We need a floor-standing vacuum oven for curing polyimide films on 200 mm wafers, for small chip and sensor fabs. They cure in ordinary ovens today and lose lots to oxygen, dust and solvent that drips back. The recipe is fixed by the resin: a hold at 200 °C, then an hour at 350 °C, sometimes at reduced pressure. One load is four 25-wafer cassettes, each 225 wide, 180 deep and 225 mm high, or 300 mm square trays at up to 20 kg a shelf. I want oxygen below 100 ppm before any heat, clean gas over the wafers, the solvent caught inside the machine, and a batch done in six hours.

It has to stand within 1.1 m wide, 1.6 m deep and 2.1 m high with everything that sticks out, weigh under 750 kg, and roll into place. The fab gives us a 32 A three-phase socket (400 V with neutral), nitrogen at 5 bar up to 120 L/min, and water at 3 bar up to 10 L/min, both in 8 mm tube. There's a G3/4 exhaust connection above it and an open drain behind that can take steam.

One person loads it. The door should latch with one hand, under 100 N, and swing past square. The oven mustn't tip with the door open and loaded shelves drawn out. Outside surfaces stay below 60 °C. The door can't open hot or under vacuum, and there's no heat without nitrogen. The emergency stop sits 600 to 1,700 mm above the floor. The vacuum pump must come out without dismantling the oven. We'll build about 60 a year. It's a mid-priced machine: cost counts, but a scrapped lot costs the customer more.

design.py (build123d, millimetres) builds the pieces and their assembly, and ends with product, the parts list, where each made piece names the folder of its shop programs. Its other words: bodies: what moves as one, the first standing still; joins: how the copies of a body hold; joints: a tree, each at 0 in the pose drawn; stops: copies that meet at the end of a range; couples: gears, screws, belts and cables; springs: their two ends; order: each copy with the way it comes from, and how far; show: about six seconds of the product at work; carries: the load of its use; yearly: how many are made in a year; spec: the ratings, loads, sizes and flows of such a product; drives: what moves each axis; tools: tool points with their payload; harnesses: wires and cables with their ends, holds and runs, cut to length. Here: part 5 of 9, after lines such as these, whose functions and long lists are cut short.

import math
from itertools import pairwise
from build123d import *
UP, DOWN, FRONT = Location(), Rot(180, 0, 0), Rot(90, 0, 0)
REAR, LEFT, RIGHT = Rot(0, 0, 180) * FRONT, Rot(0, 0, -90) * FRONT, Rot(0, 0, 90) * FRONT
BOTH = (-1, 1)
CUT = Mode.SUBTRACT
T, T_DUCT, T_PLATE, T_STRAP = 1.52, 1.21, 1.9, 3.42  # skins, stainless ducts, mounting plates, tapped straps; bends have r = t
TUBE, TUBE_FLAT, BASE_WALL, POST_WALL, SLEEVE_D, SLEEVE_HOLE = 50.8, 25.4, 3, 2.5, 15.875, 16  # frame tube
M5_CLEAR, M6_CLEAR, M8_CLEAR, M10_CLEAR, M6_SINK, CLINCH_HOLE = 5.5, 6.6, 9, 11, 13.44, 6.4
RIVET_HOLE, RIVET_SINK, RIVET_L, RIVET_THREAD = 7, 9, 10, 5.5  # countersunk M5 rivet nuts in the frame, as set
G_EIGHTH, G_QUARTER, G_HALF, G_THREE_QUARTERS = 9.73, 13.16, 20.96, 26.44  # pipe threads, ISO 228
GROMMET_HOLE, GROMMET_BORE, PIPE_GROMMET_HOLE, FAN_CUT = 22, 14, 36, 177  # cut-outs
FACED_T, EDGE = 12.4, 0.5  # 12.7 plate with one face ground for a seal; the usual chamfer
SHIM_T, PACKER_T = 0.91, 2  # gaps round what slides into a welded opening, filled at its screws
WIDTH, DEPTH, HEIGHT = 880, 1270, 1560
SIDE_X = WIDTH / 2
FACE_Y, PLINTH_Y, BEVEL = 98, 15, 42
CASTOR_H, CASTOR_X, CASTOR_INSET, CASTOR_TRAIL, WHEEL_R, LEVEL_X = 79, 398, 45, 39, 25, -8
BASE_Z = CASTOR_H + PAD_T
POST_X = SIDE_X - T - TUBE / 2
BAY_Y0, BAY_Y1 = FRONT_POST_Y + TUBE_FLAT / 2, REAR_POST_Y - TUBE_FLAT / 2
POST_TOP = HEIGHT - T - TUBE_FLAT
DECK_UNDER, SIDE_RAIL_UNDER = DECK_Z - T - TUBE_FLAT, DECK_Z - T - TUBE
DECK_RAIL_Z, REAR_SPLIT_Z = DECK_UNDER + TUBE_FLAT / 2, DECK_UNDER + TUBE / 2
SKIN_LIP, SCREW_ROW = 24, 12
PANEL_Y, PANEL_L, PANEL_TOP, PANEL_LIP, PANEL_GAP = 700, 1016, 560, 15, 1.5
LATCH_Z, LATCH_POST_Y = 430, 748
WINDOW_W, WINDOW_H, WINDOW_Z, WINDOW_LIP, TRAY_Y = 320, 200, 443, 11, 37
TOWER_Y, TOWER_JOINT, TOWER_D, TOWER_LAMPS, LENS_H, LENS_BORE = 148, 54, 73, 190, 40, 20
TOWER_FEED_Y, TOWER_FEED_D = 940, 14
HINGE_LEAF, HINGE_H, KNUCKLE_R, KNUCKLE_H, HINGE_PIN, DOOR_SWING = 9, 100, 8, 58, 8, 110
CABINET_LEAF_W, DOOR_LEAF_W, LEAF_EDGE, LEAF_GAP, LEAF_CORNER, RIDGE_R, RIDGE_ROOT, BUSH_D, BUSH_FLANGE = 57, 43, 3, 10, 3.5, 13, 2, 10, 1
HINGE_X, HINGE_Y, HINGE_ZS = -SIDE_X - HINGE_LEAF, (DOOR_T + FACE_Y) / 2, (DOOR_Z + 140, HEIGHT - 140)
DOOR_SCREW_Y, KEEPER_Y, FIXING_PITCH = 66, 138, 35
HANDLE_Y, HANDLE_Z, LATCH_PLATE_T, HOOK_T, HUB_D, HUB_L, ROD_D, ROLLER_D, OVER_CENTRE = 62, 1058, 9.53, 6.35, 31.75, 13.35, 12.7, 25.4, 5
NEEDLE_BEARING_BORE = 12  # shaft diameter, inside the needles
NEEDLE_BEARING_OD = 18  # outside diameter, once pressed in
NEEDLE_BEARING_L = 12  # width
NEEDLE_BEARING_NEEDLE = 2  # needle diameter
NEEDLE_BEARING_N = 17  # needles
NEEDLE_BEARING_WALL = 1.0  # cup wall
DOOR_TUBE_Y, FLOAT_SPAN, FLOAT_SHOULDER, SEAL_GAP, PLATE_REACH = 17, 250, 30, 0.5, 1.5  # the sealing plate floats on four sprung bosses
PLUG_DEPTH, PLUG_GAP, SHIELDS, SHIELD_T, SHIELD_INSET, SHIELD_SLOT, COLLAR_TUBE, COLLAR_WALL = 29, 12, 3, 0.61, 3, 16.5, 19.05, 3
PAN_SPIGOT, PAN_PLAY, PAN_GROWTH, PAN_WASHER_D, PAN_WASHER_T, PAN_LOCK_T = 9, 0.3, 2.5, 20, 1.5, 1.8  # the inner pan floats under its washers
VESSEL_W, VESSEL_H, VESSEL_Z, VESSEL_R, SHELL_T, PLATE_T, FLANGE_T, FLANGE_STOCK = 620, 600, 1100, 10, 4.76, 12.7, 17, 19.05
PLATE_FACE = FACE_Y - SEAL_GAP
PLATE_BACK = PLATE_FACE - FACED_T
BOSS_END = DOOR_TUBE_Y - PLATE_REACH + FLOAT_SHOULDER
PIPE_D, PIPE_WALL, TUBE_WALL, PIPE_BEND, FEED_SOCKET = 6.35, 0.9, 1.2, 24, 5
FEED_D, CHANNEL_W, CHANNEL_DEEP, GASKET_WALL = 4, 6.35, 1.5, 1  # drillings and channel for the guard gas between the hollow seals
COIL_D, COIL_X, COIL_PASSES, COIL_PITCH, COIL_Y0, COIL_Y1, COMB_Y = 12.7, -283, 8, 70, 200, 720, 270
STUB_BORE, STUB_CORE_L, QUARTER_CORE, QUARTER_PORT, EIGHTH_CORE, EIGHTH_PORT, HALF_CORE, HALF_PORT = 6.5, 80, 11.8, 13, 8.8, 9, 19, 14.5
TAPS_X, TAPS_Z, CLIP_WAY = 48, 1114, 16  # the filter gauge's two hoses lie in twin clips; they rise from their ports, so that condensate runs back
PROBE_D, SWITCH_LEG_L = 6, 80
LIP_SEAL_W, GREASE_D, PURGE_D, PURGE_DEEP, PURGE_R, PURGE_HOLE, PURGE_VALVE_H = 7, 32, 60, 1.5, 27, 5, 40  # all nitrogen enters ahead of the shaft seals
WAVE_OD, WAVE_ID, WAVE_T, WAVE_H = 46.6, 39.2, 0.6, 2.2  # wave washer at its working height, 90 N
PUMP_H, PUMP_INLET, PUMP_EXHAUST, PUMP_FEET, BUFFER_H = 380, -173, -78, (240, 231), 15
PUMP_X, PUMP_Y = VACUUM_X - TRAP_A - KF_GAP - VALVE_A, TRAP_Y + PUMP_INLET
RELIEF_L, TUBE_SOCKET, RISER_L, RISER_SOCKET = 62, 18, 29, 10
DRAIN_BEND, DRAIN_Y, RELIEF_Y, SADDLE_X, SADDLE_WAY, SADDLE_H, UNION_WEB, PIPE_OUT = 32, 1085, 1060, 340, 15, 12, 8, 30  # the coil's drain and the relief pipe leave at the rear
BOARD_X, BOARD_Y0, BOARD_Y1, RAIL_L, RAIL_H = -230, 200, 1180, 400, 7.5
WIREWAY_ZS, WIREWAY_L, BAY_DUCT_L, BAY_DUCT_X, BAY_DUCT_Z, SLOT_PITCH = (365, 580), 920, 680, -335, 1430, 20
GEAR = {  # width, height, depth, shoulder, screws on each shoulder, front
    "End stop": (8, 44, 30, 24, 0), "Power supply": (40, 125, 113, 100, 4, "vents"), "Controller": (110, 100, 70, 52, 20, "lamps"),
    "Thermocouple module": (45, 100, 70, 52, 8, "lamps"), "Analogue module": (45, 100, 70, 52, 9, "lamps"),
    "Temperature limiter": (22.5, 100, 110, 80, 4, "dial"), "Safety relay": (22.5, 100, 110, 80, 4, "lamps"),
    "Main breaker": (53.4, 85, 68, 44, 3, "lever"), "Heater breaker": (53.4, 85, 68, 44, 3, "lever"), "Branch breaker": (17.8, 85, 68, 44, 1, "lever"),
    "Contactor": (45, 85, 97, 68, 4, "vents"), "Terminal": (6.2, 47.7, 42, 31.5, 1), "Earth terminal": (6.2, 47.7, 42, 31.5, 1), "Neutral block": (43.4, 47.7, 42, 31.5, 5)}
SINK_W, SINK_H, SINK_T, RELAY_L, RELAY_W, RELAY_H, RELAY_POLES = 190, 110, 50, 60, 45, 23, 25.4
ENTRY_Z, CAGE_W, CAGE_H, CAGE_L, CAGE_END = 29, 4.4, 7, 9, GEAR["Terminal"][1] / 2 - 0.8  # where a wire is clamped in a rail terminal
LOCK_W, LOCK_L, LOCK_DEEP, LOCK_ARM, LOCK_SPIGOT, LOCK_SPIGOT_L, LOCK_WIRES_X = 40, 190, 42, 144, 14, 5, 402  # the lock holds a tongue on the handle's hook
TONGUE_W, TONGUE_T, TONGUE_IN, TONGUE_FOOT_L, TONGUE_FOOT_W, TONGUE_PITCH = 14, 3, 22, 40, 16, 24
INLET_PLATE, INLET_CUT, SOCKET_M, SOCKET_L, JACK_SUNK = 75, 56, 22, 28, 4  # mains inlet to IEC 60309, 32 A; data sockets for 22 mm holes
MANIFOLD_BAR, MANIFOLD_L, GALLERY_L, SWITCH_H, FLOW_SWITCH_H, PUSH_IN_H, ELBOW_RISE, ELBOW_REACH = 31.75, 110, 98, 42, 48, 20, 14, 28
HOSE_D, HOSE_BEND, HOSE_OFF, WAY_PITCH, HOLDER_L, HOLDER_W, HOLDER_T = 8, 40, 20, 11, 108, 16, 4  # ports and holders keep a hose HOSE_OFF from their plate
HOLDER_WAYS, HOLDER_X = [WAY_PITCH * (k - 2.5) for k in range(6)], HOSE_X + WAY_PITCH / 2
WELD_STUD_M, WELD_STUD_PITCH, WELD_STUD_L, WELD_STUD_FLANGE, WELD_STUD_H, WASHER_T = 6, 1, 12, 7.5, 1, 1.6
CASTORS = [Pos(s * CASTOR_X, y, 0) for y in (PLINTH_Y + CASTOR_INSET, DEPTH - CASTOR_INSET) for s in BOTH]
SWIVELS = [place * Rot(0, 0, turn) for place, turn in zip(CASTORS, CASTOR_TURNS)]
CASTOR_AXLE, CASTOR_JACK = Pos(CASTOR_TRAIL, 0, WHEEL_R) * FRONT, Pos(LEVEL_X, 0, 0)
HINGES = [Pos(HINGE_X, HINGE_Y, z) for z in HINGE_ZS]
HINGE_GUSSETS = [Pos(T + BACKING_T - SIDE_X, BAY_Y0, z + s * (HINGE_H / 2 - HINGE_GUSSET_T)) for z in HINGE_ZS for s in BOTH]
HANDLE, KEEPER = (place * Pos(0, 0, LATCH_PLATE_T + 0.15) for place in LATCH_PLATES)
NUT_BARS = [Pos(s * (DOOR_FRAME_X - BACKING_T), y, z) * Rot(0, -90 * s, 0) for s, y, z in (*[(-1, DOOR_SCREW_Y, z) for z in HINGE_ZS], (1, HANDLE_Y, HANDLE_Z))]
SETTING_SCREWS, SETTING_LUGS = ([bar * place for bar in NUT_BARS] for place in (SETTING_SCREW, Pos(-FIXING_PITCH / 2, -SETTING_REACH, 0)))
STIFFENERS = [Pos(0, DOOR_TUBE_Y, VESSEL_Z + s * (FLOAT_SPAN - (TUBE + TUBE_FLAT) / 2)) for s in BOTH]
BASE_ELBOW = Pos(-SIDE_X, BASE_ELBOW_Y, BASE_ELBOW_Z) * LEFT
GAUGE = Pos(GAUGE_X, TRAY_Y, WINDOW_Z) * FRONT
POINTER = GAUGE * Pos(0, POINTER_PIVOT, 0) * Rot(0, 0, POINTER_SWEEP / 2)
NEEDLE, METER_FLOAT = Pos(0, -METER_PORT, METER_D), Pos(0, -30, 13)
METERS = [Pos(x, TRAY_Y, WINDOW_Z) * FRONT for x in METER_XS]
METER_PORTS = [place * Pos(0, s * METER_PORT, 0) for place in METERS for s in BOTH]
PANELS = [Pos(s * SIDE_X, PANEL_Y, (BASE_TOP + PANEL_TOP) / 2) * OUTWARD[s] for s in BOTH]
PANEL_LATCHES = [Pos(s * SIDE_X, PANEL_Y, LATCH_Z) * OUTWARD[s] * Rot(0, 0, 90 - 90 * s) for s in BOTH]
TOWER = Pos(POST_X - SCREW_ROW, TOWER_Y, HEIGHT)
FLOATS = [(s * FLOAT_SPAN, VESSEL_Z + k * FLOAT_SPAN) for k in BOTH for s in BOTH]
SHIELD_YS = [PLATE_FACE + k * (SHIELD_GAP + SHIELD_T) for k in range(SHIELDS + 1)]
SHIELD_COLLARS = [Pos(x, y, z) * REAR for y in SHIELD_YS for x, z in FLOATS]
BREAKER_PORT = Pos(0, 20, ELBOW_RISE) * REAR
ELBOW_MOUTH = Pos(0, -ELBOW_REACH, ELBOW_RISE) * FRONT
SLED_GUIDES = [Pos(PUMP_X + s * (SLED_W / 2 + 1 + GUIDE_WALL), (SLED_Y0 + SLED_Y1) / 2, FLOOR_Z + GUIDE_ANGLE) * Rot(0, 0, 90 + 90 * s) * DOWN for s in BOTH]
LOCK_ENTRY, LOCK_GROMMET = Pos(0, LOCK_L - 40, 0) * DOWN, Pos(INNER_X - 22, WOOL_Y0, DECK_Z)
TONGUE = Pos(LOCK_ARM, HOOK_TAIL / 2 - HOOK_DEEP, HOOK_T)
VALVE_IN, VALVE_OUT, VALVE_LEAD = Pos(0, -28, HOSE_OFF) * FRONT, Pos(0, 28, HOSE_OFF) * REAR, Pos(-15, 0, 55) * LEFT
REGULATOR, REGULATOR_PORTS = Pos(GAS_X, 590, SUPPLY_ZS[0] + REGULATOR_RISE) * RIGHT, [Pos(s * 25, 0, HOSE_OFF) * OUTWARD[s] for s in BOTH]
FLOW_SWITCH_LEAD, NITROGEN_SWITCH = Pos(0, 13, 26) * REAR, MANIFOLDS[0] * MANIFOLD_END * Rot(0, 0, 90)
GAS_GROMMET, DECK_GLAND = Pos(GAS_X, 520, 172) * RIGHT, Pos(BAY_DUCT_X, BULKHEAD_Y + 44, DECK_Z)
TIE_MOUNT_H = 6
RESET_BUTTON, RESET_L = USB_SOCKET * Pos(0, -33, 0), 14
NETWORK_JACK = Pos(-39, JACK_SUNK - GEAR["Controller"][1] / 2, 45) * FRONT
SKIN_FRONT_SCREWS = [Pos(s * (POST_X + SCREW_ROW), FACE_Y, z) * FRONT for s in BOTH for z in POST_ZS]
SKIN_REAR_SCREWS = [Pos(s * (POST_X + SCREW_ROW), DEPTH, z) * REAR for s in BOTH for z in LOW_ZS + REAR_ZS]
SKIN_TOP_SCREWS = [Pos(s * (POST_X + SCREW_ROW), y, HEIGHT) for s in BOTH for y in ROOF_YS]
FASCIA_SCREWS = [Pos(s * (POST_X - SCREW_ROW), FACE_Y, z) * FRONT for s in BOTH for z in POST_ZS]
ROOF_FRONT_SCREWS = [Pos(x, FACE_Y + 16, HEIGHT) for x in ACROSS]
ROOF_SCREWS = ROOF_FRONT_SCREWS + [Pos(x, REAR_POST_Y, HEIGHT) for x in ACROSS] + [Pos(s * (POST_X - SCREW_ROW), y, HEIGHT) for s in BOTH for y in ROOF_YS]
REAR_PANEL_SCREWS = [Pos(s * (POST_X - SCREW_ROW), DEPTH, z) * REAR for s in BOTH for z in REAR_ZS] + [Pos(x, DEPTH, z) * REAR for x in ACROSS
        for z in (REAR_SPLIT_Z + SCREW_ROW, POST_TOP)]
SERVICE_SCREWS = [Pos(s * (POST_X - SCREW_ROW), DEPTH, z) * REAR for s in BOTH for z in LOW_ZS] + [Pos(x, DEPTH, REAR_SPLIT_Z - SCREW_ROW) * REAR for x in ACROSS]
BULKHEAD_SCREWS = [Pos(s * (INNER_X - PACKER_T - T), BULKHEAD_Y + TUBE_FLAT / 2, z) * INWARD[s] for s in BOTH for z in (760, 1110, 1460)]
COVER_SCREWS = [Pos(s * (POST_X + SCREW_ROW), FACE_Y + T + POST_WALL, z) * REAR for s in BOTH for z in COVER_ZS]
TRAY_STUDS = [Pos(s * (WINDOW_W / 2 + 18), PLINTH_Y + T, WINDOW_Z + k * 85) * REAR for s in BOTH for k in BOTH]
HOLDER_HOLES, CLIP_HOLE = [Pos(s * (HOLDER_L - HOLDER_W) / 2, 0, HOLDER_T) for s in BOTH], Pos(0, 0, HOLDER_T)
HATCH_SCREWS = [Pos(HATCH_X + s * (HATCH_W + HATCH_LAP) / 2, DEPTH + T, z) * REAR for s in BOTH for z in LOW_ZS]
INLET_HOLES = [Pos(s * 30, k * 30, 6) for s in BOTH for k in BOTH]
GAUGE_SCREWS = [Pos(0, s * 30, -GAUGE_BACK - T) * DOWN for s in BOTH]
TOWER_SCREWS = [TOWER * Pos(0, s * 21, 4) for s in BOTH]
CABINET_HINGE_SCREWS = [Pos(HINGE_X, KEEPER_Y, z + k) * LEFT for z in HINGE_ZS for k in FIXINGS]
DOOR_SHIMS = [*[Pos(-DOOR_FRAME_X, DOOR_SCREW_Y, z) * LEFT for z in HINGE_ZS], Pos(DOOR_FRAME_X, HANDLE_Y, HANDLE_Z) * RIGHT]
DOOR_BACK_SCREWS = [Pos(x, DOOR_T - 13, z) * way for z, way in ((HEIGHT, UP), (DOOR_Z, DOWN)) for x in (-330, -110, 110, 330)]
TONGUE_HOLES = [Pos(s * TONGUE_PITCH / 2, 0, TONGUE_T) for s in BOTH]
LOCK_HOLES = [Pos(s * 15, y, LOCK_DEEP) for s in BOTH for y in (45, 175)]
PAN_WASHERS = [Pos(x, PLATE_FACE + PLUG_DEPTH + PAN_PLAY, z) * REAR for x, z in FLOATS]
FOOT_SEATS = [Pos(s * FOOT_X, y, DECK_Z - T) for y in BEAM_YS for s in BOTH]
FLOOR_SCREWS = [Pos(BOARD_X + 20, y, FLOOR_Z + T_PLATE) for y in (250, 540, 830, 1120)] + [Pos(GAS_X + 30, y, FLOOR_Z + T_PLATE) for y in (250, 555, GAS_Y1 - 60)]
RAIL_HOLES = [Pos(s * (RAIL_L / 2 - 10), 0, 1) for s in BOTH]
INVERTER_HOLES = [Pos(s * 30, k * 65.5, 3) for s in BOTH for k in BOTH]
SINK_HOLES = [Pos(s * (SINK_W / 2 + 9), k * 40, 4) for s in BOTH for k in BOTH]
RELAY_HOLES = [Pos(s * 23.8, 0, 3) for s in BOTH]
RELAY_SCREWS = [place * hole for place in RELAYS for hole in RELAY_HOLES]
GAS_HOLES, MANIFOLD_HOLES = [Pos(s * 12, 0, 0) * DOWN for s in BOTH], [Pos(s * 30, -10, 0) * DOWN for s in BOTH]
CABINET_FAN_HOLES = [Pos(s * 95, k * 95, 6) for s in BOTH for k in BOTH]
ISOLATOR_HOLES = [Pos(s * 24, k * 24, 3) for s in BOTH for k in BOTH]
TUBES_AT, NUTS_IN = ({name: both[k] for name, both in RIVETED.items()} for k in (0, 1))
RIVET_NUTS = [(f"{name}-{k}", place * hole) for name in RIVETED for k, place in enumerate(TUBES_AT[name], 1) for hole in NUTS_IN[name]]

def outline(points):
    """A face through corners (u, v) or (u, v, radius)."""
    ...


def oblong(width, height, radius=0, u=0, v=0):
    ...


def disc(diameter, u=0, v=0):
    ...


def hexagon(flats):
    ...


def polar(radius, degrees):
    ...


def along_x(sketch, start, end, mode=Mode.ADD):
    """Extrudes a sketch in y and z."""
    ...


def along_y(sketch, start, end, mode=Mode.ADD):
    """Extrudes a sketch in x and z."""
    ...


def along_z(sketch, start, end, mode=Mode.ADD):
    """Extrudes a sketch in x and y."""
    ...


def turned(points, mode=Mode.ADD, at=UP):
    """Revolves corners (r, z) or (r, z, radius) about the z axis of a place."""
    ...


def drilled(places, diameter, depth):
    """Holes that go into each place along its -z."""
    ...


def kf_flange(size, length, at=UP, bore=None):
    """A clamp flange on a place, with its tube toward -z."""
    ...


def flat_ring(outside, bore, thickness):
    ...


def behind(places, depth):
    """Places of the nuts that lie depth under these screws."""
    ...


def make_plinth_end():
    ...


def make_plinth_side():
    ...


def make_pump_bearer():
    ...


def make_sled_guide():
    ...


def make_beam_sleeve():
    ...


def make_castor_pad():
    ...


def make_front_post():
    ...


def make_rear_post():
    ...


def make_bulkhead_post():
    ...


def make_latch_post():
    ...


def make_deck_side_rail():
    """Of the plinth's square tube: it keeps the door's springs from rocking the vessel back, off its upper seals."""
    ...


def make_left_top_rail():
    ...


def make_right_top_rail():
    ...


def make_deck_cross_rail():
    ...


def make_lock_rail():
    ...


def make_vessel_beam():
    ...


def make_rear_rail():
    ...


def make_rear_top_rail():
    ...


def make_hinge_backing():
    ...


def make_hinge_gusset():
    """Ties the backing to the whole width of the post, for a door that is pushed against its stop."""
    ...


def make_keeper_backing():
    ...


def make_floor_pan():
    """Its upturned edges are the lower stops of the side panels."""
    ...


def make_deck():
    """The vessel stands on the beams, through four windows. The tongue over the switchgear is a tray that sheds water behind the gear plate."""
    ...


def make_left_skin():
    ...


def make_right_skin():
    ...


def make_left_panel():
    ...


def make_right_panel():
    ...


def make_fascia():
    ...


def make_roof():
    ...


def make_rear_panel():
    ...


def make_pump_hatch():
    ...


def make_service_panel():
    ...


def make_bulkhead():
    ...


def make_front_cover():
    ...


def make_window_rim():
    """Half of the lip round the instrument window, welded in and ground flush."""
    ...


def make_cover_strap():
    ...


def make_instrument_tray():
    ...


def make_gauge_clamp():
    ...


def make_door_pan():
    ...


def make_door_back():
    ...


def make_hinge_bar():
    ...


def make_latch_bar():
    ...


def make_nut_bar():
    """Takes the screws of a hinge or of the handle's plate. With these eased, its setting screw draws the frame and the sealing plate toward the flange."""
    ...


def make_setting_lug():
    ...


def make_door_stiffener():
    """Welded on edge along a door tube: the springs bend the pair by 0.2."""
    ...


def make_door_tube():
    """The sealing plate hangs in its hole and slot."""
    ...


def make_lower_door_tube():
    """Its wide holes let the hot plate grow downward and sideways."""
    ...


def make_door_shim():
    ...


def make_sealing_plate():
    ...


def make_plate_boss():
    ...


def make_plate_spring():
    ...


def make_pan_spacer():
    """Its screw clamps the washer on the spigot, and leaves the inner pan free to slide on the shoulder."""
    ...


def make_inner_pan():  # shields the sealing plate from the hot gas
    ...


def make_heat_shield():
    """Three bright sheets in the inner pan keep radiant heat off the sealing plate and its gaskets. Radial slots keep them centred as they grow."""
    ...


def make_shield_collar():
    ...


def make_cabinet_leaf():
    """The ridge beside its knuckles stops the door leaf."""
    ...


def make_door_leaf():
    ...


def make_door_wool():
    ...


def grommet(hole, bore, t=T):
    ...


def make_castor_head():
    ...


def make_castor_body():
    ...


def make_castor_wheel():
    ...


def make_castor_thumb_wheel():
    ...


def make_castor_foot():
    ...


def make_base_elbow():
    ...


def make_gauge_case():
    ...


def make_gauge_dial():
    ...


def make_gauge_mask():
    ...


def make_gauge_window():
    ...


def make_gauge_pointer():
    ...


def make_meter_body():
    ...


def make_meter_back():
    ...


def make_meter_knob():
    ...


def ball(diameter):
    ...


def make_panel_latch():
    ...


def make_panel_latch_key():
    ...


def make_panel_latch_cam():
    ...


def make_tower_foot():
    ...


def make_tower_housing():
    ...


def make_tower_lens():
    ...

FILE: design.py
def make_pipe_saddle():
    """One half of a twin clamp."""
    with BuildPart() as half:
        along_z(oblong(2 * SADDLE_WAY + COIL_D + 10, 22, 2), 0.3, SADDLE_H)
        along_y([disc(COIL_D, s * SADDLE_WAY) for s in BOTH], -11, 11, CUT)
        drilled([DOWN], M5_CLEAR, SADDLE_H)
    return half.part


def make_pirani_gauge():
    with BuildPart() as gauge:
        kf_flange(16, 30, DOWN)
        along_z(oblong(42, 42, 6), 30, 95)
    return gauge.part


# ======== Bought: electrics and valves

def make_door_lock():
    """The tongue enters its lower end; its wires leave at the back, through the skin."""
    with BuildPart() as lock:
        along_z(oblong(LOCK_W, LOCK_L, 2, 0, LOCK_L / 2), 0, LOCK_DEEP)
        along_y(oblong(TONGUE_W + 5, TONGUE_T + 3, 0, 0, (HANDLE * TONGUE).position.X + TONGUE_T / 2 - SIDE_X), 0, TONGUE_IN + 3, CUT)
        extrude(LOCK_ENTRY * disc(LOCK_SPIGOT), amount=LOCK_SPIGOT_L)
        drilled(LOCK_HOLES, 5.3, LOCK_DEEP)
    return lock.part


def make_lock_tongue():
    length = TONGUE_IN / 2 - TONGUE.position.Y
    with BuildPart() as tongue:
        along_z([oblong(TONGUE_FOOT_L, TONGUE_FOOT_W, 2), oblong(TONGUE_W, length, 2, 0, length / 2)], 0, TONGUE_T)
        along_z(oblong(7, 8, 1, 0, length - 9), 0, TONGUE_T, CUT)
        drilled(TONGUE_HOLES, M6_CLEAR, TONGUE_T)  # wide, to set it to the lock
    return tongue.part


def make_din_rail():
    """Top-hat rail 35 x 7.5 to EN 60715."""
    half = [(13.5, 0), (13.5, RAIL_H - 1), (17.5, RAIL_H - 1), (17.5, RAIL_H), (12.5, RAIL_H), (12.5, 1)]
    with BuildPart() as rail:
        along_x(outline(half + [(-u, v) for u, v in half[::-1]]), -RAIL_L / 2, RAIL_L / 2)
        drilled(RAIL_HOLES, M5_CLEAR, 1)
    return rail.part


def terminal_screws(places, diameter):
    """Slotted heads, sunk out of a finger's reach."""
    drilled(places, diameter, 4)
    with Locations(*[place * Pos(0, 0, -4) for place in places]):
        Box(0.8 * diameter, 0.15 * diameter, 2, mode=CUT)


def rail_device(width, height, depth, shoulder, poles, front=None):
    """A housing that clips over the 35 mm rail, with its terminals on two shoulders."""
    nose, top, xs = min(22.5, height / 4), RAIL_H + depth, [width * ((k + 0.5) / poles - 0.5) for k in range(poles)]
    half = [(17.6, RAIL_H), (17.6, RAIL_H - 1.1), (16, RAIL_H - 1.1), (16, 2), (height / 2, 2), (height / 2, RAIL_H + shoulder), (nose, RAIL_H + shoulder), (nose, top)]
    with BuildPart() as device:
        along_x(outline(half + [(-u, v) for u, v in half[::-1]]), -width / 2, width / 2)
        if poles:
            terminal_screws([Pos(x, s * (height / 2 - 6), RAIL_H + shoulder) for x in xs for s in BOTH], min(8, round(0.6 * width / poles)))
        if front == "lever":
            along_x(outline([(-8, top), (6, top), (12, top + 9, 1), (7, top + 11, 1)]), 3 - width / 2, width / 2 - 3)
        if front == "lamps":
            along_z([oblong(2, 3, 0, x, s * (nose - 5)) for x in xs for s in BOTH], top - 0.5, top, CUT)
        if front == "dial":
            along_z(disc(12) - oblong(1.5, 8), top, top + 3)
        if front == "vents":
            along_z([oblong(width - 10, 2, 0, 0, 5 * k) for k in range(-3, 4)], top - 2, top, CUT)
    return device.part


def make_controller():
    with BuildPart() as controller:
        add(rail_device(*GEAR["Controller"]))
        extrude(NETWORK_JACK * oblong(18, 18, 1), amount=JACK_SUNK, mode=CUT)
        extrude(NETWORK_JACK * rj45_mouth(), amount=13, both=True, mode=CUT)
    return controller.part


def current_bar(earthed, mode=Mode.ADD):
    """A bar with a clamping cage at each end; in an earth terminal a web carries it down onto the rail."""
    foot = ENTRY_Z - CAGE_H / 2
    half = [(CAGE_END, foot), (CAGE_END, foot + CAGE_H), (CAGE_END - CAGE_L, foot + CAGE_H), (CAGE_END - CAGE_L, foot + 1.5)]
    along_x(outline(half + [(-u, v) for u, v in half[::-1]]), -CAGE_W / 2, CAGE_W / 2, mode)
    if earthed:
        along_x(outline([(-17.5, RAIL_H), (17.5, RAIL_H), (6, foot), (-6, foot)]), -1, 1, mode)
    for s in BOTH:
        along_y(oblong(CAGE_W - 0.8, CAGE_H - 3, 0.5, 0, ENTRY_Z), s * (CAGE_END - CAGE_L), s * (CAGE_END + 1), CUT)


def terminal_bar(earthed):
    with BuildPart() as bar:
        current_bar(earthed)
    return bar.part


def terminal_housing(earthed):
    with BuildPart() as housing:
        add(rail_device(*GEAR["Terminal"]))
        current_bar(earthed, CUT)
    return housing.part


def wireway(length, holes):
    wall = [(20, 0), (20, 55), (19, 55), (19, 58), (20, 58), (20, 60), (17.5, 60), (17.5, 2)]
    with BuildPart() as duct:
        along_x(outline(wall + [(-y, z) for y, z in wall[::-1]]), -length / 2, length / 2)
        along_y([oblong(13, 54, 0, x, 35) for x in range(SLOT_PITCH - length // 2, length // 2, SLOT_PITCH)], -20, 20, CUT)
        drilled(holes, 7, 2)
    return duct.part


def wireway_lid(length):
    """Its lips snap under the beads of the duct's fingers."""
    lip = [(20, 60), (20, 58), (19.4, 58), (19.4, 57), (20.4, 55.5), (21.2, 55.5), (21.2, 61.2)]
    with BuildPart() as lid:
        along_x(outline(lip + [(-y, z) for y, z in lip[::-1]]), -length / 2, length / 2)
    return lid.part


def make_tie_mount():
    with BuildPart() as mount:
        along_z(oblong(28, 28, 2), 0, 1.5)
        along_z(oblong(8, 14), 1.5, TIE_MOUNT_H)
        along_z(oblong(8, 8), 1.5, TIE_MOUNT_H - 1.5, CUT)
    return mount.part


def hose_grip(ways):
    """A block on a holder's foot, into which hoses snap."""
    along_z(oblong(ways[-1] - ways[0] + HOSE_D + 5, HOLDER_W, 0, (ways[0] + ways[-1]) / 2), HOLDER_T, HOSE_OFF + 5)
    along_y([disc(HOSE_D, x, HOSE_OFF) for x in ways] + [oblong(6, 6, 0, x, HOSE_OFF + 3) for x in ways], -HOLDER_W / 2, HOLDER_W / 2, CUT)


def make_hose_holder():
    with BuildPart() as holder:
        along_z(oblong(HOLDER_L, HOLDER_W, 3), 0, HOLDER_T)
        hose_grip(HOLDER_WAYS)
        drilled(HOLDER_HOLES, M5_CLEAR, HOLDER_T)
    return holder.part


def make_hose_clip():
    with BuildPart() as clip:
        along_z(oblong(2 * CLIP_WAY + HOSE_D + 5, HOLDER_W), 0, HOLDER_T)
        for s in BOTH:
            hose_grip([s * CLIP_WAY])
        drilled([CLIP_HOLE], M5_CLEAR, HOLDER_T)
    return clip.part


def make_inverter():
    with BuildPart() as drive:
        along_z(oblong(72, 143, 2), 0, 3)
        along_z(oblong(72, 118, 3), 3, 138)
        along_z([oblong(4, 118, 0, 7 * k) for k in range(-4, 5)], 3, 13, CUT)  # air runs up between the fins
        along_z(oblong(44, 18, 1, 0, 38), 137, 138, CUT)  # display
        along_z([disc(9, x, y) for x in (-16, 0, 16) for y in (0, 14)], 138, 139.5)  # keys
        drilled(INVERTER_HOLES, M5_CLEAR, 3)
    return drive.part


def make_relay_heat_sink():
    with BuildPart() as sink:
        along_z(oblong(SINK_W + 34, SINK_H), 0, 4)
        along_z(oblong(SINK_W, SINK_H), 4, SINK_T)
        along_z([oblong(9.5, SINK_H, 0, 12.5 * k) for k in range(-7, 8)], 0, SINK_T - 10, CUT)
        drilled(SINK_HOLES, M5_CLEAR, 4)
        drilled(RELAY_SCREWS, 4, 12)  # M4
    return sink.part


def make_solid_state_relay():
    screws = [Pos(s * 22, k * RELAY_POLES / 2, RELAY_H) for s in BOTH for k in BOTH]
    with BuildPart() as relay:
        along_z(oblong(RELAY_L, RELAY_W, 2), 0, RELAY_H)
        along_z([oblong(22, 10, 4, s * RELAY_L / 2) for s in BOTH], 3, RELAY_H, CUT)
        drilled(RELAY_HOLES, 4.5, 3)
        terminal_screws(screws, 9)
    return relay.part


def make_cabinet_fan():
    with BuildPart() as fan:
        along_z(oblong(204, 204, 4), 0, 6)
        along_z(oblong(176, 176, 2), -40, 0)
        along_z(oblong(124, 124, 8), -123, -40)
        along_z(disc(116), -123, -10, CUT)
        along_z([oblong(164, 6, 0, 0, 12 * k) for k in range(-6, 7)], -10, 6, CUT)
        drilled(CABINET_FAN_HOLES, M5_CLEAR, 6)
    return fan.part


def make_isolator_plate():
    with BuildPart() as plate:
        along_z(oblong(64, 64, 4), 0, 3)
        drilled(ISOLATOR_HOLES, 4.5, 3)
        drilled([DOWN], 8, 3)
    return plate.part


def make_isolator_body():
    with BuildPart() as body:
        along_z(oblong(58, 58, 4), -55, -T)
        drilled(ISOLATOR_HOLES, 4, 14)  # M4
        drilled([UP], 8, 15)
    return body.part


def make_isolator_knob():
    with BuildPart() as knob:
        turned([(0, -15), (4, -15), (4, 3), (20, 3), (19, 10), (0, 10)])
        along_z(oblong(12, 48, 5), 8, 28)
    return knob.part


def make_mains_inlet():
    """IEC 60309, 32 A, 3P+N+E, with the earth pin at 6 h."""
    with BuildPart() as inlet:
        along_z(oblong(INLET_PLATE, INLET_PLATE, 6), 0, 6)
        turned([(0, -34), (INLET_CUT / 2 - 1, -34, 3), (INLET_CUT / 2 - 1, 0), (31.7, 6), (31.7, 58, 1), (27.65, 58), (27.65, 12), (0, 12)])
        along_z(disc(6, 0, -32), 6, 56)  # key
        along_z([disc(6 if k else 8, *polar(15.15, 72 * k - 90)) for k in range(5)], 12, 57)
        drilled(INLET_HOLES, M5_CLEAR, 6)
    return inlet.part


def rj45_mouth():
    """Modular jack to IEC 60603-7, with the steps for the latch."""
    half = [(5.95, 3.4), (5.95, -3.4), (3.1, -3.4), (3.1, -5), (2, -5), (2, -7.1)]
    return outline(half + [(-x, y) for x, y in half[::-1]])


def data_socket(mouth):
    """A coupler for a 22 mm hole, with a socket at each end."""
    with BuildPart() as socket:
        turned([(0, -SOCKET_L), (SOCKET_M / 2, -SOCKET_L), (SOCKET_M / 2, 0), (14.5, 0), (14.5, 3, 1), (0, 3)])  # M22 x 1.5
        for z in (-SOCKET_L, -10):
            along_z(mouth, z, z + 13, CUT)
    return socket.part


def make_reset_button():
    with BuildPart() as button:
        turned([(0, -RESET_L), (SOCKET_M / 2, -RESET_L), (SOCKET_M / 2, 0), (14, 0), (13, 2), (9, 2), (7, 1), (0, 1)])  # M22 x 1.5
    return button.part


def wall_fitting(thread, flats, out, tail, bore):
    """Hexagon and cap nut outside, thread through the wall."""
    with BuildPart() as fitting:
        along_z(disc(thread), -tail, out)
        along_z(hexagon(flats), 0, 6)
        along_z(hexagon(flats - 3), out - 12, out)
        Hole(bore / 2, 60)
    return fitting.part


def push_in(thread, bore=HOSE_D - 2):
    """A straight fitting for a hose, in a G1/8 or G1/4 port."""
    with BuildPart() as fitting:
        along_z(hexagon(round(thread) + 3), 0, 6)
        turned([(0, -7), (thread / 2, -7), (thread / 2, 0), (HOSE_D / 2 + 2.4, 6), (HOSE_D / 2 + 2.4, PUSH_IN_H), (0, PUSH_IN_H)])
        Hole(bore / 2, 30)
        drilled([Pos(0, 0, PUSH_IN_H)], HOSE_D, 16)
    return fitting.part


def elbow_arm(foot):
    """The arm that takes the hose, and the passage from the foot."""
    turned([(0, 0), (HOSE_D / 2 + 2.4, 0), (HOSE_D / 2 + 2.4, -18), (4.5, -20), (4.5, -ELBOW_REACH), (0, -ELBOW_REACH)], at=ELBOW_MOUTH)
    drilled([ELBOW_MOUTH], HOSE_D, 16)
    drilled([ELBOW_MOUTH], HOSE_D - 2.5, ELBOW_REACH)
    along_z(disc(HOSE_D - 2), foot, ELBOW_RISE + 3.5, CUT)


def push_in_elbow(thread):
    with BuildPart() as elbow:
        along_z(hexagon(round(thread) + 3), 0, 6)
        turned([(0, -7), (thread / 2, -7), (thread / 2, 0), (6, 6), (6, ELBOW_RISE + 7, 2), (0, ELBOW_RISE + 7)])
        elbow_arm(-7)
    return elbow.part


def tube_elbow(tube):
    """Its nut and ferrule grip the end of a steel tube."""
    with BuildPart() as elbow:
        along_z(hexagon(round(tube) + 8), -18, -6)
        turned([(0, -6), (tube / 2 + 3, -6), (tube / 2 + 3, 4), (6, 6), (6, ELBOW_RISE + 7, 2), (0, ELBOW_RISE + 7)])
        along_z(disc(tube), -18, 0, CUT)
        elbow_arm(0)
    return elbow.part

def make_coil_tee():
    """An elbow for the feed hose, with a port on top for the vacuum breaker."""
    with BuildPart() as tee:
        add(tube_elbow(COIL_D))
        turned([(0, 0), (7.5, 0), (7.5, -12), (4.5, -15), (4.5, -16.5), (0, -16.5)], at=BREAKER_PORT)
        drilled([BREAKER_PORT], 5, 20)
        drilled([BREAKER_PORT], G_EIGHTH, EIGHTH_PORT)  # G1/8 port
    return tee.part


def make_vacuum_breaker():
    """Lets air into the top of the coil when the water stops."""
    with BuildPart() as breaker:
        along_z(hexagon(14), 0, 8)
        turned([(0, -7), (G_EIGHTH / 2, -7), (G_EIGHTH / 2, 0), (6.5, 8), (6.5, 26, 2), (0, 26)])
        drilled([Pos(0, 0, -7) * DOWN], 5, 14)
        along_x(disc(4, 0, 20), -7, 7, CUT)
    return breaker.part


def make_coil_union():
    with BuildPart() as union:
        along_z(disc(COIL_D + 6), -TUBE_SOCKET, UNION_WEB + TUBE_SOCKET)
        for start, end in ((-TUBE_SOCKET, -6), (0, UNION_WEB), (UNION_WEB + 6, UNION_WEB + TUBE_SOCKET)):
            along_z(hexagon(21), start, end)
        drilled([Pos(0, 0, -TUBE_SOCKET) * DOWN, Pos(0, 0, UNION_WEB + TUBE_SOCKET)], COIL_D, TUBE_SOCKET)
        Hole(COIL_D / 2 - TUBE_WALL, TUBE_SOCKET)
    return union.part


def make_nitrogen_check_valve():
    """Its spring is stronger than full vacuum, so the meters and their hoses never fall below room pressure, and no vapour reaches them."""
    with BuildPart() as valve:
        along_z(hexagon(16), 0, PURGE_VALVE_H - PUSH_IN_H)  # holds the poppet and its spring
        turned([(0, -7), (G_QUARTER / 2, -7), (G_QUARTER / 2, 0), (7, 0), (7, PURGE_VALVE_H, 1), (0, PURGE_VALVE_H)])
        Hole(HOSE_D / 2 - 1, PURGE_VALVE_H)
        drilled([Pos(0, 0, PURGE_VALVE_H)], HOSE_D, 16)  # push-in port
    return valve.part


def make_solenoid_valve():
    with BuildPart() as valve:
        along_z(oblong(34, 56, 3), 0, 30)
        along_z(oblong(30, 38, 6), 30, 72)  # coil
        along_z(hexagon(14), 72, 77)
        along_y(disc(4, 0, HOSE_OFF), -28, 28, CUT)
        drilled([VALVE_IN, VALVE_OUT], HOSE_D, 16)  # push-in ports
        drilled(GAS_HOLES, 5, 10)  # M5
    return valve.part


def make_pilot_valve():
    """With its coil off it vents the vacuum valve's cylinder through the silencer."""
    with BuildPart() as valve:
        add(make_solenoid_valve())
        turned([(0, 77), (5.5, 77), (4, 92, 1.5), (0, 92)])
    return valve.part


def make_pressure_switch():
    with BuildPart() as switch:
        along_z(hexagon(19), 0, 12)
        turned([(0, -7), (G_QUARTER / 2, -7), (G_QUARTER / 2, 0), (9, 12), (9, SWITCH_H, 3), (0, SWITCH_H)])
        drilled([Pos(0, 0, -7) * DOWN], 3, 12)
    return switch.part


def make_switch_leg():
    """A thin finned neck: with the stub at 165 C, the switch stays under 60."""
    top = SWITCH_LEG_L
    with BuildPart() as leg:
        along_z(disc(G_QUARTER), -7, 0)
        along_z(disc(9), 0, top)
        for start, end in ((0, 8), (top - 18, top)):
            along_z(hexagon(19), start, end)
        for z in range(20, top - 24, 7):
            along_z(disc(25), z, z + 2)
        drilled([Pos(0, 0, top)], G_QUARTER, QUARTER_PORT)  # G1/4 port
        Hole(FEED_D / 2, top)
    return leg.part


def flow_switch(thread):
    """The flow pushes a sprung magnet past a reed contact."""
    with BuildPart() as switch:
        along_z(hexagon(17), 0, 8)
        turned([(0, -7), (thread / 2, -7), (thread / 2, 0), (8, 8), (8, FLOW_SWITCH_H, 1), (0, FLOW_SWITCH_H)])
        extrude(FLOW_SWITCH_LEAD * oblong(10, 26, 1), amount=-8)
        Hole(HOSE_D / 2 - 1, FLOW_SWITCH_H)
        drilled([Pos(0, 0, FLOW_SWITCH_H)], HOSE_D, 16)  # push-in port
    return switch.part


def make_regulator():
    with BuildPart() as regulator:
        along_z(oblong(50, 40, 3), 0, 2 * HOSE_OFF)
        turned([(0, -82), (4, -82), (4, -72), (17, -72, 8), (17, 38), (14, 40), (15, 44), (14, 70, 3), (0, 70)], at=Pos(0, 0, HOSE_OFF) * REAR)  # drain, filter bowl and knob
        turned([(0, 0), (7, 0), (7, 6), (20, 6), (20, 26), (18, 26), (18, 24), (0, 24)], at=Pos(0, 0, 2 * HOSE_OFF))  # gauge
        along_x(disc(5, 0, HOSE_OFF), -25, 25, CUT)
        drilled(REGULATOR_PORTS, HOSE_D, 16)  # push-in ports
        drilled(GAS_HOLES, 5, 10)  # M5
    return regulator.part


# ======== Bought: fasteners

def button_screw(d, length):
    """ISO 7380."""
    r, k = d / 2, 0.55 * d
    with BuildPart() as screw:
        turned([(0, -length), (r, -length), (r, 0), (0.95 * d, 0), (0.95 * d, 0.15 * k), (0.72 * d, 0.72 * k, 0.7 * d), (0.38 * d, k), (0, k)])
        along_z(hexagon(0.6 * d), 0.3 * k, k, CUT)
    return screw.part


def cap_screw(d, length):
    """ISO 4762."""
    head, key = {4: (7, 3), 5: (8.5, 4), 6: (10, 5), 8: (13, 6)}[d]
    with BuildPart() as screw:
        turned([(0, -length), (d / 2, -length), (d / 2, 0), (head / 2, 0), (head / 2, d), (0, d)])
        along_z(hexagon(key), d / 2, d, CUT)
    return screw.part


def countersunk_screw(length):
    """ISO 10642 M6."""
    with BuildPart() as screw:
        turned([(0, -length), (3, -length), (3, -3.72), (6.72, 0), (0, 0)])
        along_z(hexagon(4), -2.5, 0, CUT)
    return screw.part


def shoulder_screw(length):
    """ISO 7379, 12 mm with M10."""
    with BuildPart() as screw:
        turned([(0, -16), (5, -16), (5, 0), (5.985, 0), (5.985, length), (9, length), (9, length + 8), (0, length + 8)])
        along_z(hexagon(6), length + 3, length + 8, CUT)
    return screw.part


def set_screw(d, length, key):
    with BuildPart() as screw:
        along_z(disc(d), -length, 0)
        along_z(hexagon(key), -length / 2, 0, CUT)
    return screw.part


def nut(d, flats, height):
    with BuildPart() as ring:
        along_z(hexagon(flats), 0, height)
        drilled([DOWN], d, height)
    return ring.part


def make_lock_nut():
    """ISO 7040 M8."""
    with BuildPart() as ring:
        add(nut(8, 13, 6.8))
        turned([(4, 6.8), (6.1, 6.8), (5.2, 9.2), (4, 9.2)])
    return ring.part


def make_foot_nut():
    """ISO 7042 M8."""
    with BuildPart() as ring:
        add(nut(8, 13, 6.4))
        turned([(4, 6.4), (6.1, 6.4), (5, 8), (4, 8)])
    return ring.part


def make_rivet_nut():
    """As set, with its neck folded behind the tube's wall."""
    r, head, neck, fold = RIVET_HOLE / 2, RIVET_SINK / 2, RIVET_THREAD - RIVET_L, 0.675 * RIVET_HOLE
    with BuildPart() as ring:
        turned([(2.8, 0), (head, 0), (r, r - head), (r, -POST_WALL), (fold, -POST_WALL), (fold, -POST_WALL - 1.4), (r, -POST_WALL - 1.4), (r, -RIVET_L), (2.5, -RIVET_L),
                (2.5, neck), (2.8, neck)])
    return ring.part


def make_clinch_nut():
    with BuildPart() as ring:
        turned([(2.5, -0.9), (CLINCH_HOLE / 2, -0.9), (CLINCH_HOLE / 2, 0), (4.35, 0), (4.35, 2), (2.5, 2)])
    return ring.part


def make_weld_stud():
    up = (Align.CENTER, Align.CENTER, Align.MIN)
    with BuildPart() as stud:
        Cylinder(WELD_STUD_FLANGE / 2, WELD_STUD_H, align=up)
        chamfer(stud.edges().group_by(Axis.Z)[-1], 0.25 * WELD_STUD_H)
        Cylinder(WELD_STUD_M / 2 - 0.33 * WELD_STUD_PITCH, 2, align=up)  # plain neck, where the rolled thread runs out
        with Locations((0, 0, 2)):
            Cylinder(WELD_STUD_M / 2, WELD_STUD_L - 2, align=up)  # the thread, at its major diameter
        chamfer(stud.edges().group_by(Axis.Z)[-1], 0.6 * WELD_STUD_PITCH)
    return stud.part


def clinch_stud(d):
    with BuildPart() as stud:
        along_z(disc(d), 0, 12)
    return stud.part


def dowel(d, length):
    with BuildPart() as pin:
        along_z(disc(d), 0, length)
        chamfer(pin.edges().filter_by(GeomType.CIRCLE), 0.4)
    return pin.part


def make_hinge_bush():
    r = HINGE_PIN / 2 + 0.02
    with BuildPart() as bush:
        turned([(r, -9), (BUSH_D / 2, -9), (BUSH_D / 2, 0), (7.5, 0), (7.5, BUSH_FLANGE), (r, BUSH_FLANGE)])
    return bush.part


def make_needle_bearing_cup():
    with BuildPart() as cup:
        Cylinder(NEEDLE_BEARING_OD / 2, NEEDLE_BEARING_L)
        fillet(cup.edges().filter_by(GeomType.CIRCLE), 0.8 * NEEDLE_BEARING_WALL)  # drawn and rolled over
        Cylinder(NEEDLE_BEARING_OD / 2 - NEEDLE_BEARING_WALL, NEEDLE_BEARING_L - 2 * NEEDLE_BEARING_WALL, mode=Mode.SUBTRACT)
        Cylinder(NEEDLE_BEARING_BORE / 2 + 0.2 * NEEDLE_BEARING_NEEDLE, NEEDLE_BEARING_L, mode=Mode.SUBTRACT)  # the lips keep the cage in
    return Pos(0, 0, NEEDLE_BEARING_L / 2) * cup.part


def make_needle_bearing_needles():
    middle, room = (NEEDLE_BEARING_BORE + NEEDLE_BEARING_NEEDLE) / 2, NEEDLE_BEARING_L - 2 * NEEDLE_BEARING_WALL
    with BuildPart() as needles:
        Cylinder(middle + 0.25 * NEEDLE_BEARING_NEEDLE, room - 0.2)  # the cage
        Cylinder(middle - 0.2 * NEEDLE_BEARING_NEEDLE, room, mode=Mode.SUBTRACT)
        with PolarLocations(middle, NEEDLE_BEARING_N):
            Cylinder(NEEDLE_BEARING_NEEDLE / 2 - 0.01, room - 0.4 * NEEDLE_BEARING_NEEDLE - 0.6)
    return Pos(0, 0, NEEDLE_BEARING_L / 2) * needles.part


def make_hinge_pin():
    r, h = HINGE_PIN / 2, HINGE_H / 2
    with BuildPart() as pin:
        turned([(0, -h - 2.5), (r - EDGE, -h - 2.5), (r, -h - 2), (r, -h - 0.85), (3, -h - 0.85), (3, -h - 0.1), (r, -h - 0.1), (r, h), (6.5, h), (6.5, h + 2, 1), (0, h + 2)])
    return pin.part


def make_hinge_clip():
    """DIN 6799, for a groove of 6."""
    with BuildPart() as clip:
        along_z(disc(12), 0, 0.7)
        along_z([disc(6), outline([(0, -2.6), (2, -2.6), (7, -3), (7, 3), (2, 2.6), (0, 2.6)])], 0, 0.7, CUT)
    return clip.part


def make_wave_washer():
    def crest_line(radius):
        wave = (WAVE_H - WAVE_T) / 2
        return Edge.make_spline([(*polar(radius, 10 * k), wave + wave * math.cos(math.radians(30 * k))) for k in range(36)], periodic=True)

    with BuildPart() as washer:
        extrude(Face.make_surface_from_curves(crest_line(WAVE_ID / 2), crest_line(WAVE_OD / 2)), amount=WAVE_T, dir=(0, 0, 1))
    return washer.part


def hexagon_bolt(d, length, flats, head):
    """ISO 4017."""
    with BuildPart() as bolt:
        along_z(hexagon(flats), 0, head)
        along_z(disc(d), -length, 0)
    return bolt.part


def each(places, piece):
    return [place * piece for place in places]


if __name__ == "__main__":
    panel_screw, long_screw, foot_screw = (button_screw(5, length) for length in (10, 12, 16))
    clinch, hinge_screw, bar_screw, packer = make_clinch_nut(), countersunk_screw(20), countersunk_screw(30), flat_ring(15, 5.3, PACKER_T)
    assembly = Compound(children=[
        *each([Pos(0, PLINTH_Y, BASE_Z), Pos(0, DEPTH, BASE_Z) * Rot(0, 0, 180)], make_plinth_end()),  # Plinth end
        *each([Pos(s * SIDE_X, (PLINTH_Y + DEPTH) / 2, BASE_Z) * Rot(0, 0, 90 * s) for s in BOTH], make_plinth_side()),  # Plinth side
        *each([Pos(0, PUMP_Y + s * PUMP_FEET[0] / 2, BASE_Z) for s in BOTH], make_pump_bearer()),  # Pump bearer
        *each(SLED_GUIDES, make_sled_guide()),  # Sled guide
        *each(behind(FOOT_SEATS, 0), make_beam_sleeve()),  # Beam sleeve
        *each([place * Pos(0, 0, CASTOR_H) for place in CASTORS], make_castor_pad()),  # Castor pad
        *each(TUBES_AT["Front post"], make_front_post()),  # Front post
        *each(TUBES_AT["Rear post"], make_rear_post()),  # Rear post
        *each(TUBES_AT["Bulkhead post"], make_bulkhead_post()),  # Bulkhead post
        *each([Pos(s * (SIDE_X - PANEL_LIP - TUBE_FLAT / 2), LATCH_POST_Y, 0) for s in BOTH], make_latch_post()),  # Latch post
        *each([Pos(s * POST_X, 0, SIDE_RAIL_UNDER) for s in BOTH], make_deck_side_rail()),  # Deck side rail
        *each(TUBES_AT["Left top rail"], make_left_top_rail()),  # Left top rail
        *each(TUBES_AT["Right top rail"], make_right_top_rail()),  # Right top rail
        *each(TUBES_AT["Deck cross rail"], make_deck_cross_rail()),  # Deck cross rail
        Pos(0, BAY_Y0, DECK_RAIL_Z) * make_lock_rail(),  # Lock rail-1
        *each(TUBES_AT["Vessel beam"], make_vessel_beam()),  # Vessel beam
        *each(TUBES_AT["Rear rail"], make_rear_rail()),  # Rear rail
        *each(TUBES_AT["Rear top rail"], make_rear_top_rail()),  # Rear top rail
        *each([place for _, place in RIVET_NUTS], make_rivet_nut()),  # Rivet nut
        *each([Pos(T - SIDE_X, KEEPER_Y, z) * LEFT * Rot(0, 0, 180) for z in HINGE_ZS], make_hinge_backing()),  # Hinge backing
        *each(HINGE_GUSSETS, make_hinge_gusset()),  # Hinge gusset
        Pos(SIDE_X - T, KEEPER_Y, HANDLE_Z) * RIGHT * make_keeper_backing(),  # Keeper backing-1
        Location() * make_floor_pan(),  # Floor pan-1
        *each(behind(FLOOR_SCREWS, T_PLATE + T), clinch),  # Floor nut
        Location() * make_deck(),  # Deck-1
        LOCK_GROMMET * grommet(GROMMET_HOLE, GROMMET_BORE),  # Lock grommet-1
        DECK_GLAND * wall_fitting(25, 30, 26, 10, 13.5),  # Deck gland-1
        *each(behind([DECK_GLAND], T), nut(25, 32, 6)),  # Deck gland nut

        *each(CASTORS, make_castor_head()),  # Castor head
        *each(SWIVELS, make_castor_body()),  # Castor body
        *each([place * CASTOR_AXLE for place in SWIVELS], make_castor_wheel()),  # Castor wheel
        *each([place * CASTOR_JACK for place in SWIVELS], make_castor_thumb_wheel()),  # Castor thumb wheel
        *each([place * CASTOR_JACK for place in SWIVELS], make_castor_foot()),  # Castor foot

        Location() * make_left_skin(),  # Left skin-1
        Location() * make_right_skin(),  # Right skin-1
        *each(SKIN_FRONT_SCREWS, long_screw),  # Skin front screw
        *each(SKIN_REAR_SCREWS, long_screw),  # Skin rear screw
        *each(SKIN_TOP_SCREWS, long_screw),  # Skin top screw
        PANELS[0] * make_left_panel(),  # Left panel-1
        PANELS[1] * make_right_panel(),  # Right panel-1
        *each(PANEL_LATCHES, make_panel_latch()),  # Panel latch
        *each(behind(PANEL_LATCHES, T), nut(22, 27, 4)),  # Panel latch nut
        *each(PANEL_LATCHES, make_panel_latch_key()),  # Panel latch key
        *each(PANEL_LATCHES, make_panel_latch_cam()),  # Panel latch cam
        Location() * make_fascia(),  # Fascia-1
        *each(behind(ROOF_FRONT_SCREWS, 2 * T), clinch),  # Fascia nut
        *each(FASCIA_SCREWS, long_screw),  # Fascia screw
        Location() * make_roof(),  # Roof-1
        *each(ROOF_SCREWS, long_screw),  # Roof screw
        Location() * make_rear_panel(),  # Rear panel-1
        *each(REAR_PANEL_SCREWS, long_screw),  # Rear panel screw
        Location() * make_service_panel(),  # Service panel-1
        *each(SERVICE_SCREWS, long_screw),  # Service panel screw
        Location() * make_pump_hatch(),  # Pump hatch-1
        *each(HATCH_SCREWS, panel_screw),  # Hatch screw
        *each(behind(HATCH_SCREWS, 2 * T), clinch),  # Hatch nut
        Location() * make_bulkhead(),  # Bulkhead-1
        *each(BULKHEAD_SCREWS, foot_screw),  # Bulkhead screw
        *each(behind(BULKHEAD_SCREWS, T), packer),  # Bulkhead packer
        TOWER * make_tower_foot(),  # Tower foot-1
        TOWER * make_tower_housing(),  # Tower housing-1
        TOWER * Pos(0, 0, TOWER_LAMPS) * make_tower_lens(),  # Green lens-1
        TOWER * Pos(0, 0, TOWER_LAMPS + LENS_H) * make_tower_lens(),  # Amber lens-1
        TOWER * Pos(0, 0, TOWER_LAMPS + 2 * LENS_H) * make_tower_lens(),  # Red lens-1
        *each(TOWER_SCREWS, foot_screw),  # Tower screw
        Pos(TOWER.position.X, TOWER_FEED_Y, POST_TOP) * DOWN * grommet(TOWER_FEED_D, 9, POST_WALL),  # Tower grommet-1
        BASE_ELBOW * make_base_elbow(),  # Base elbow-1
        *each(behind([BASE_ELBOW], T), nut(20, 26, 6)),  # Base elbow nut

        Location() * make_front_cover(),  # Front cover-1
        *each([Pos(s * (POST_X + SCREW_ROW), FACE_Y, 0) for s in BOTH], make_cover_strap()),  # Cover strap
        *each([Pos(0, PLINTH_Y, WINDOW_Z) * Rot(0, turn, 0) for turn in (0, 180)], make_window_rim()),  # Window rim
        *each(COVER_SCREWS, cap_screw(5, 10)),  # Cover screw
        Location() * make_instrument_tray(),  # Instrument tray-1
        *each(TRAY_STUDS, make_weld_stud()),  # Tray stud
        *each([place * Pos(0, 0, T) for place in TRAY_STUDS], flat_ring(12, 6.4, WASHER_T)),  # Tray washer
        *each([place * Pos(0, 0, T + WASHER_T) for place in TRAY_STUDS], nut(6, 10, 5.2)),  # Tray nut
        GAUGE * make_gauge_case(),  # Gauge case-1
        GAUGE * make_gauge_dial(),  # Gauge dial-1
        GAUGE * make_gauge_mask(),  # Gauge mask-1
        GAUGE * make_gauge_window(),  # Gauge window-1
        POINTER * make_gauge_pointer(),  # Gauge pointer-1
        GAUGE * make_gauge_clamp(),  # Gauge clamp-1
        *each([GAUGE * place for place in GAUGE_SCREWS], panel_screw),  # Gauge screw
        *each(METERS, make_meter_back()),  # Flow meter back
        *each(METERS, make_meter_body()),  # Flow meter body
        *each([place * NEEDLE for place in METERS], make_meter_knob()),  # Flow meter knob
        *each([place * METER_FLOAT for place in METERS], ball(5)),  # Flow meter float
        *each(behind(METER_PORTS, T), nut(14, 21, 7)),  # Flow meter nut

        Location() * make_door_pan(),  # Door pan-1
        Location() * make_door_back(),  # Door back-1
        *each(DOOR_BACK_SCREWS, panel_screw),  # Door back screw
        *each(behind(DOOR_BACK_SCREWS, T + T_DUCT), clinch),  # Door back nut
        Location() * make_hinge_bar(),  # Hinge bar-1
        Location() * make_latch_bar(),  # Latch bar-1
        Pos(0, DOOR_TUBE_Y, VESSEL_Z + FLOAT_SPAN) * make_door_tube(),  # Door tube-1
        Pos(0, DOOR_TUBE_Y, VESSEL_Z - FLOAT_SPAN) * make_lower_door_tube(),  # Lower door tube-1
        *each(STIFFENERS, make_door_stiffener()),  # Door stiffener
        *each(NUT_BARS, make_nut_bar()),  # Nut bar
        *each(SETTING_LUGS, make_setting_lug()),  # Setting lug
        *each(SETTING_SCREWS, cap_screw(6, 45)),  # Setting screw
        *each(DOOR_SHIMS, make_door_shim()),  # Door shim
        Location() * make_door_wool(),  # Door wool-1
        Location() * make_sealing_plate(),  # Sealing plate-1
        *each([Pos(x, PLATE_BACK, z) * FRONT for x, z in FLOATS], make_plate_boss()),  # Plate boss
        *each([Pos(x, PLATE_BACK, z) * FRONT for x, z in FLOATS], make_plate_spring()),  # Plate spring
        *each([Pos(x, BOSS_END, z) * FRONT for x, z in FLOATS], shoulder_screw(FLOAT_SHOULDER)),  # Plate guide screw
        *each([Pos(x, PLATE_FACE, z) * REAR for x, z in FLOATS], make_pan_spacer()),  # Pan spacer
        *each(SHIELD_COLLARS, make_shield_collar()),  # Shield collar
        *each([Pos(0, y, VESSEL_Z) * FRONT for y in SHIELD_YS[1:]], make_heat_shield()),  # Heat shield
        Pos(0, PLATE_FACE + PLUG_DEPTH, VESSEL_Z) * REAR * make_inner_pan(),  # Inner pan-1
        *each(PAN_WASHERS, flat_ring(PAN_WASHER_D, 5.3, PAN_WASHER_T)),  # Inner pan washer
        *each([place * Pos(0, 0, PAN_WASHER_T) for place in PAN_WASHERS], flat_ring(9, 5.4, PAN_LOCK_T)),  # Inner pan lock washer
        *each([place * Pos(0, 0, PAN_WASHER_T + PAN_LOCK_T) for place in PAN_WASHERS], long_screw),  # Inner pan screw
        *each(HINGES, make_cabinet_leaf()),  # Cabinet leaf
        *each(HINGES, make_door_leaf()),  # Door leaf
        *each(HINGES, make_hinge_pin()),  # Hinge pin
        *each([place * Pos(0, 0, -HINGE_H / 2 - 0.85) for place in HINGES], make_hinge_clip()),  # Hinge clip
        *each([place * way * Pos(0, 0, KNUCKLE_H / 2) for place in HINGES for way in (UP, DOWN)], make_hinge_bush()),  # Hinge bush
        *each(CABINET_HINGE_SCREWS, hinge_screw),  # Cabinet hinge screw
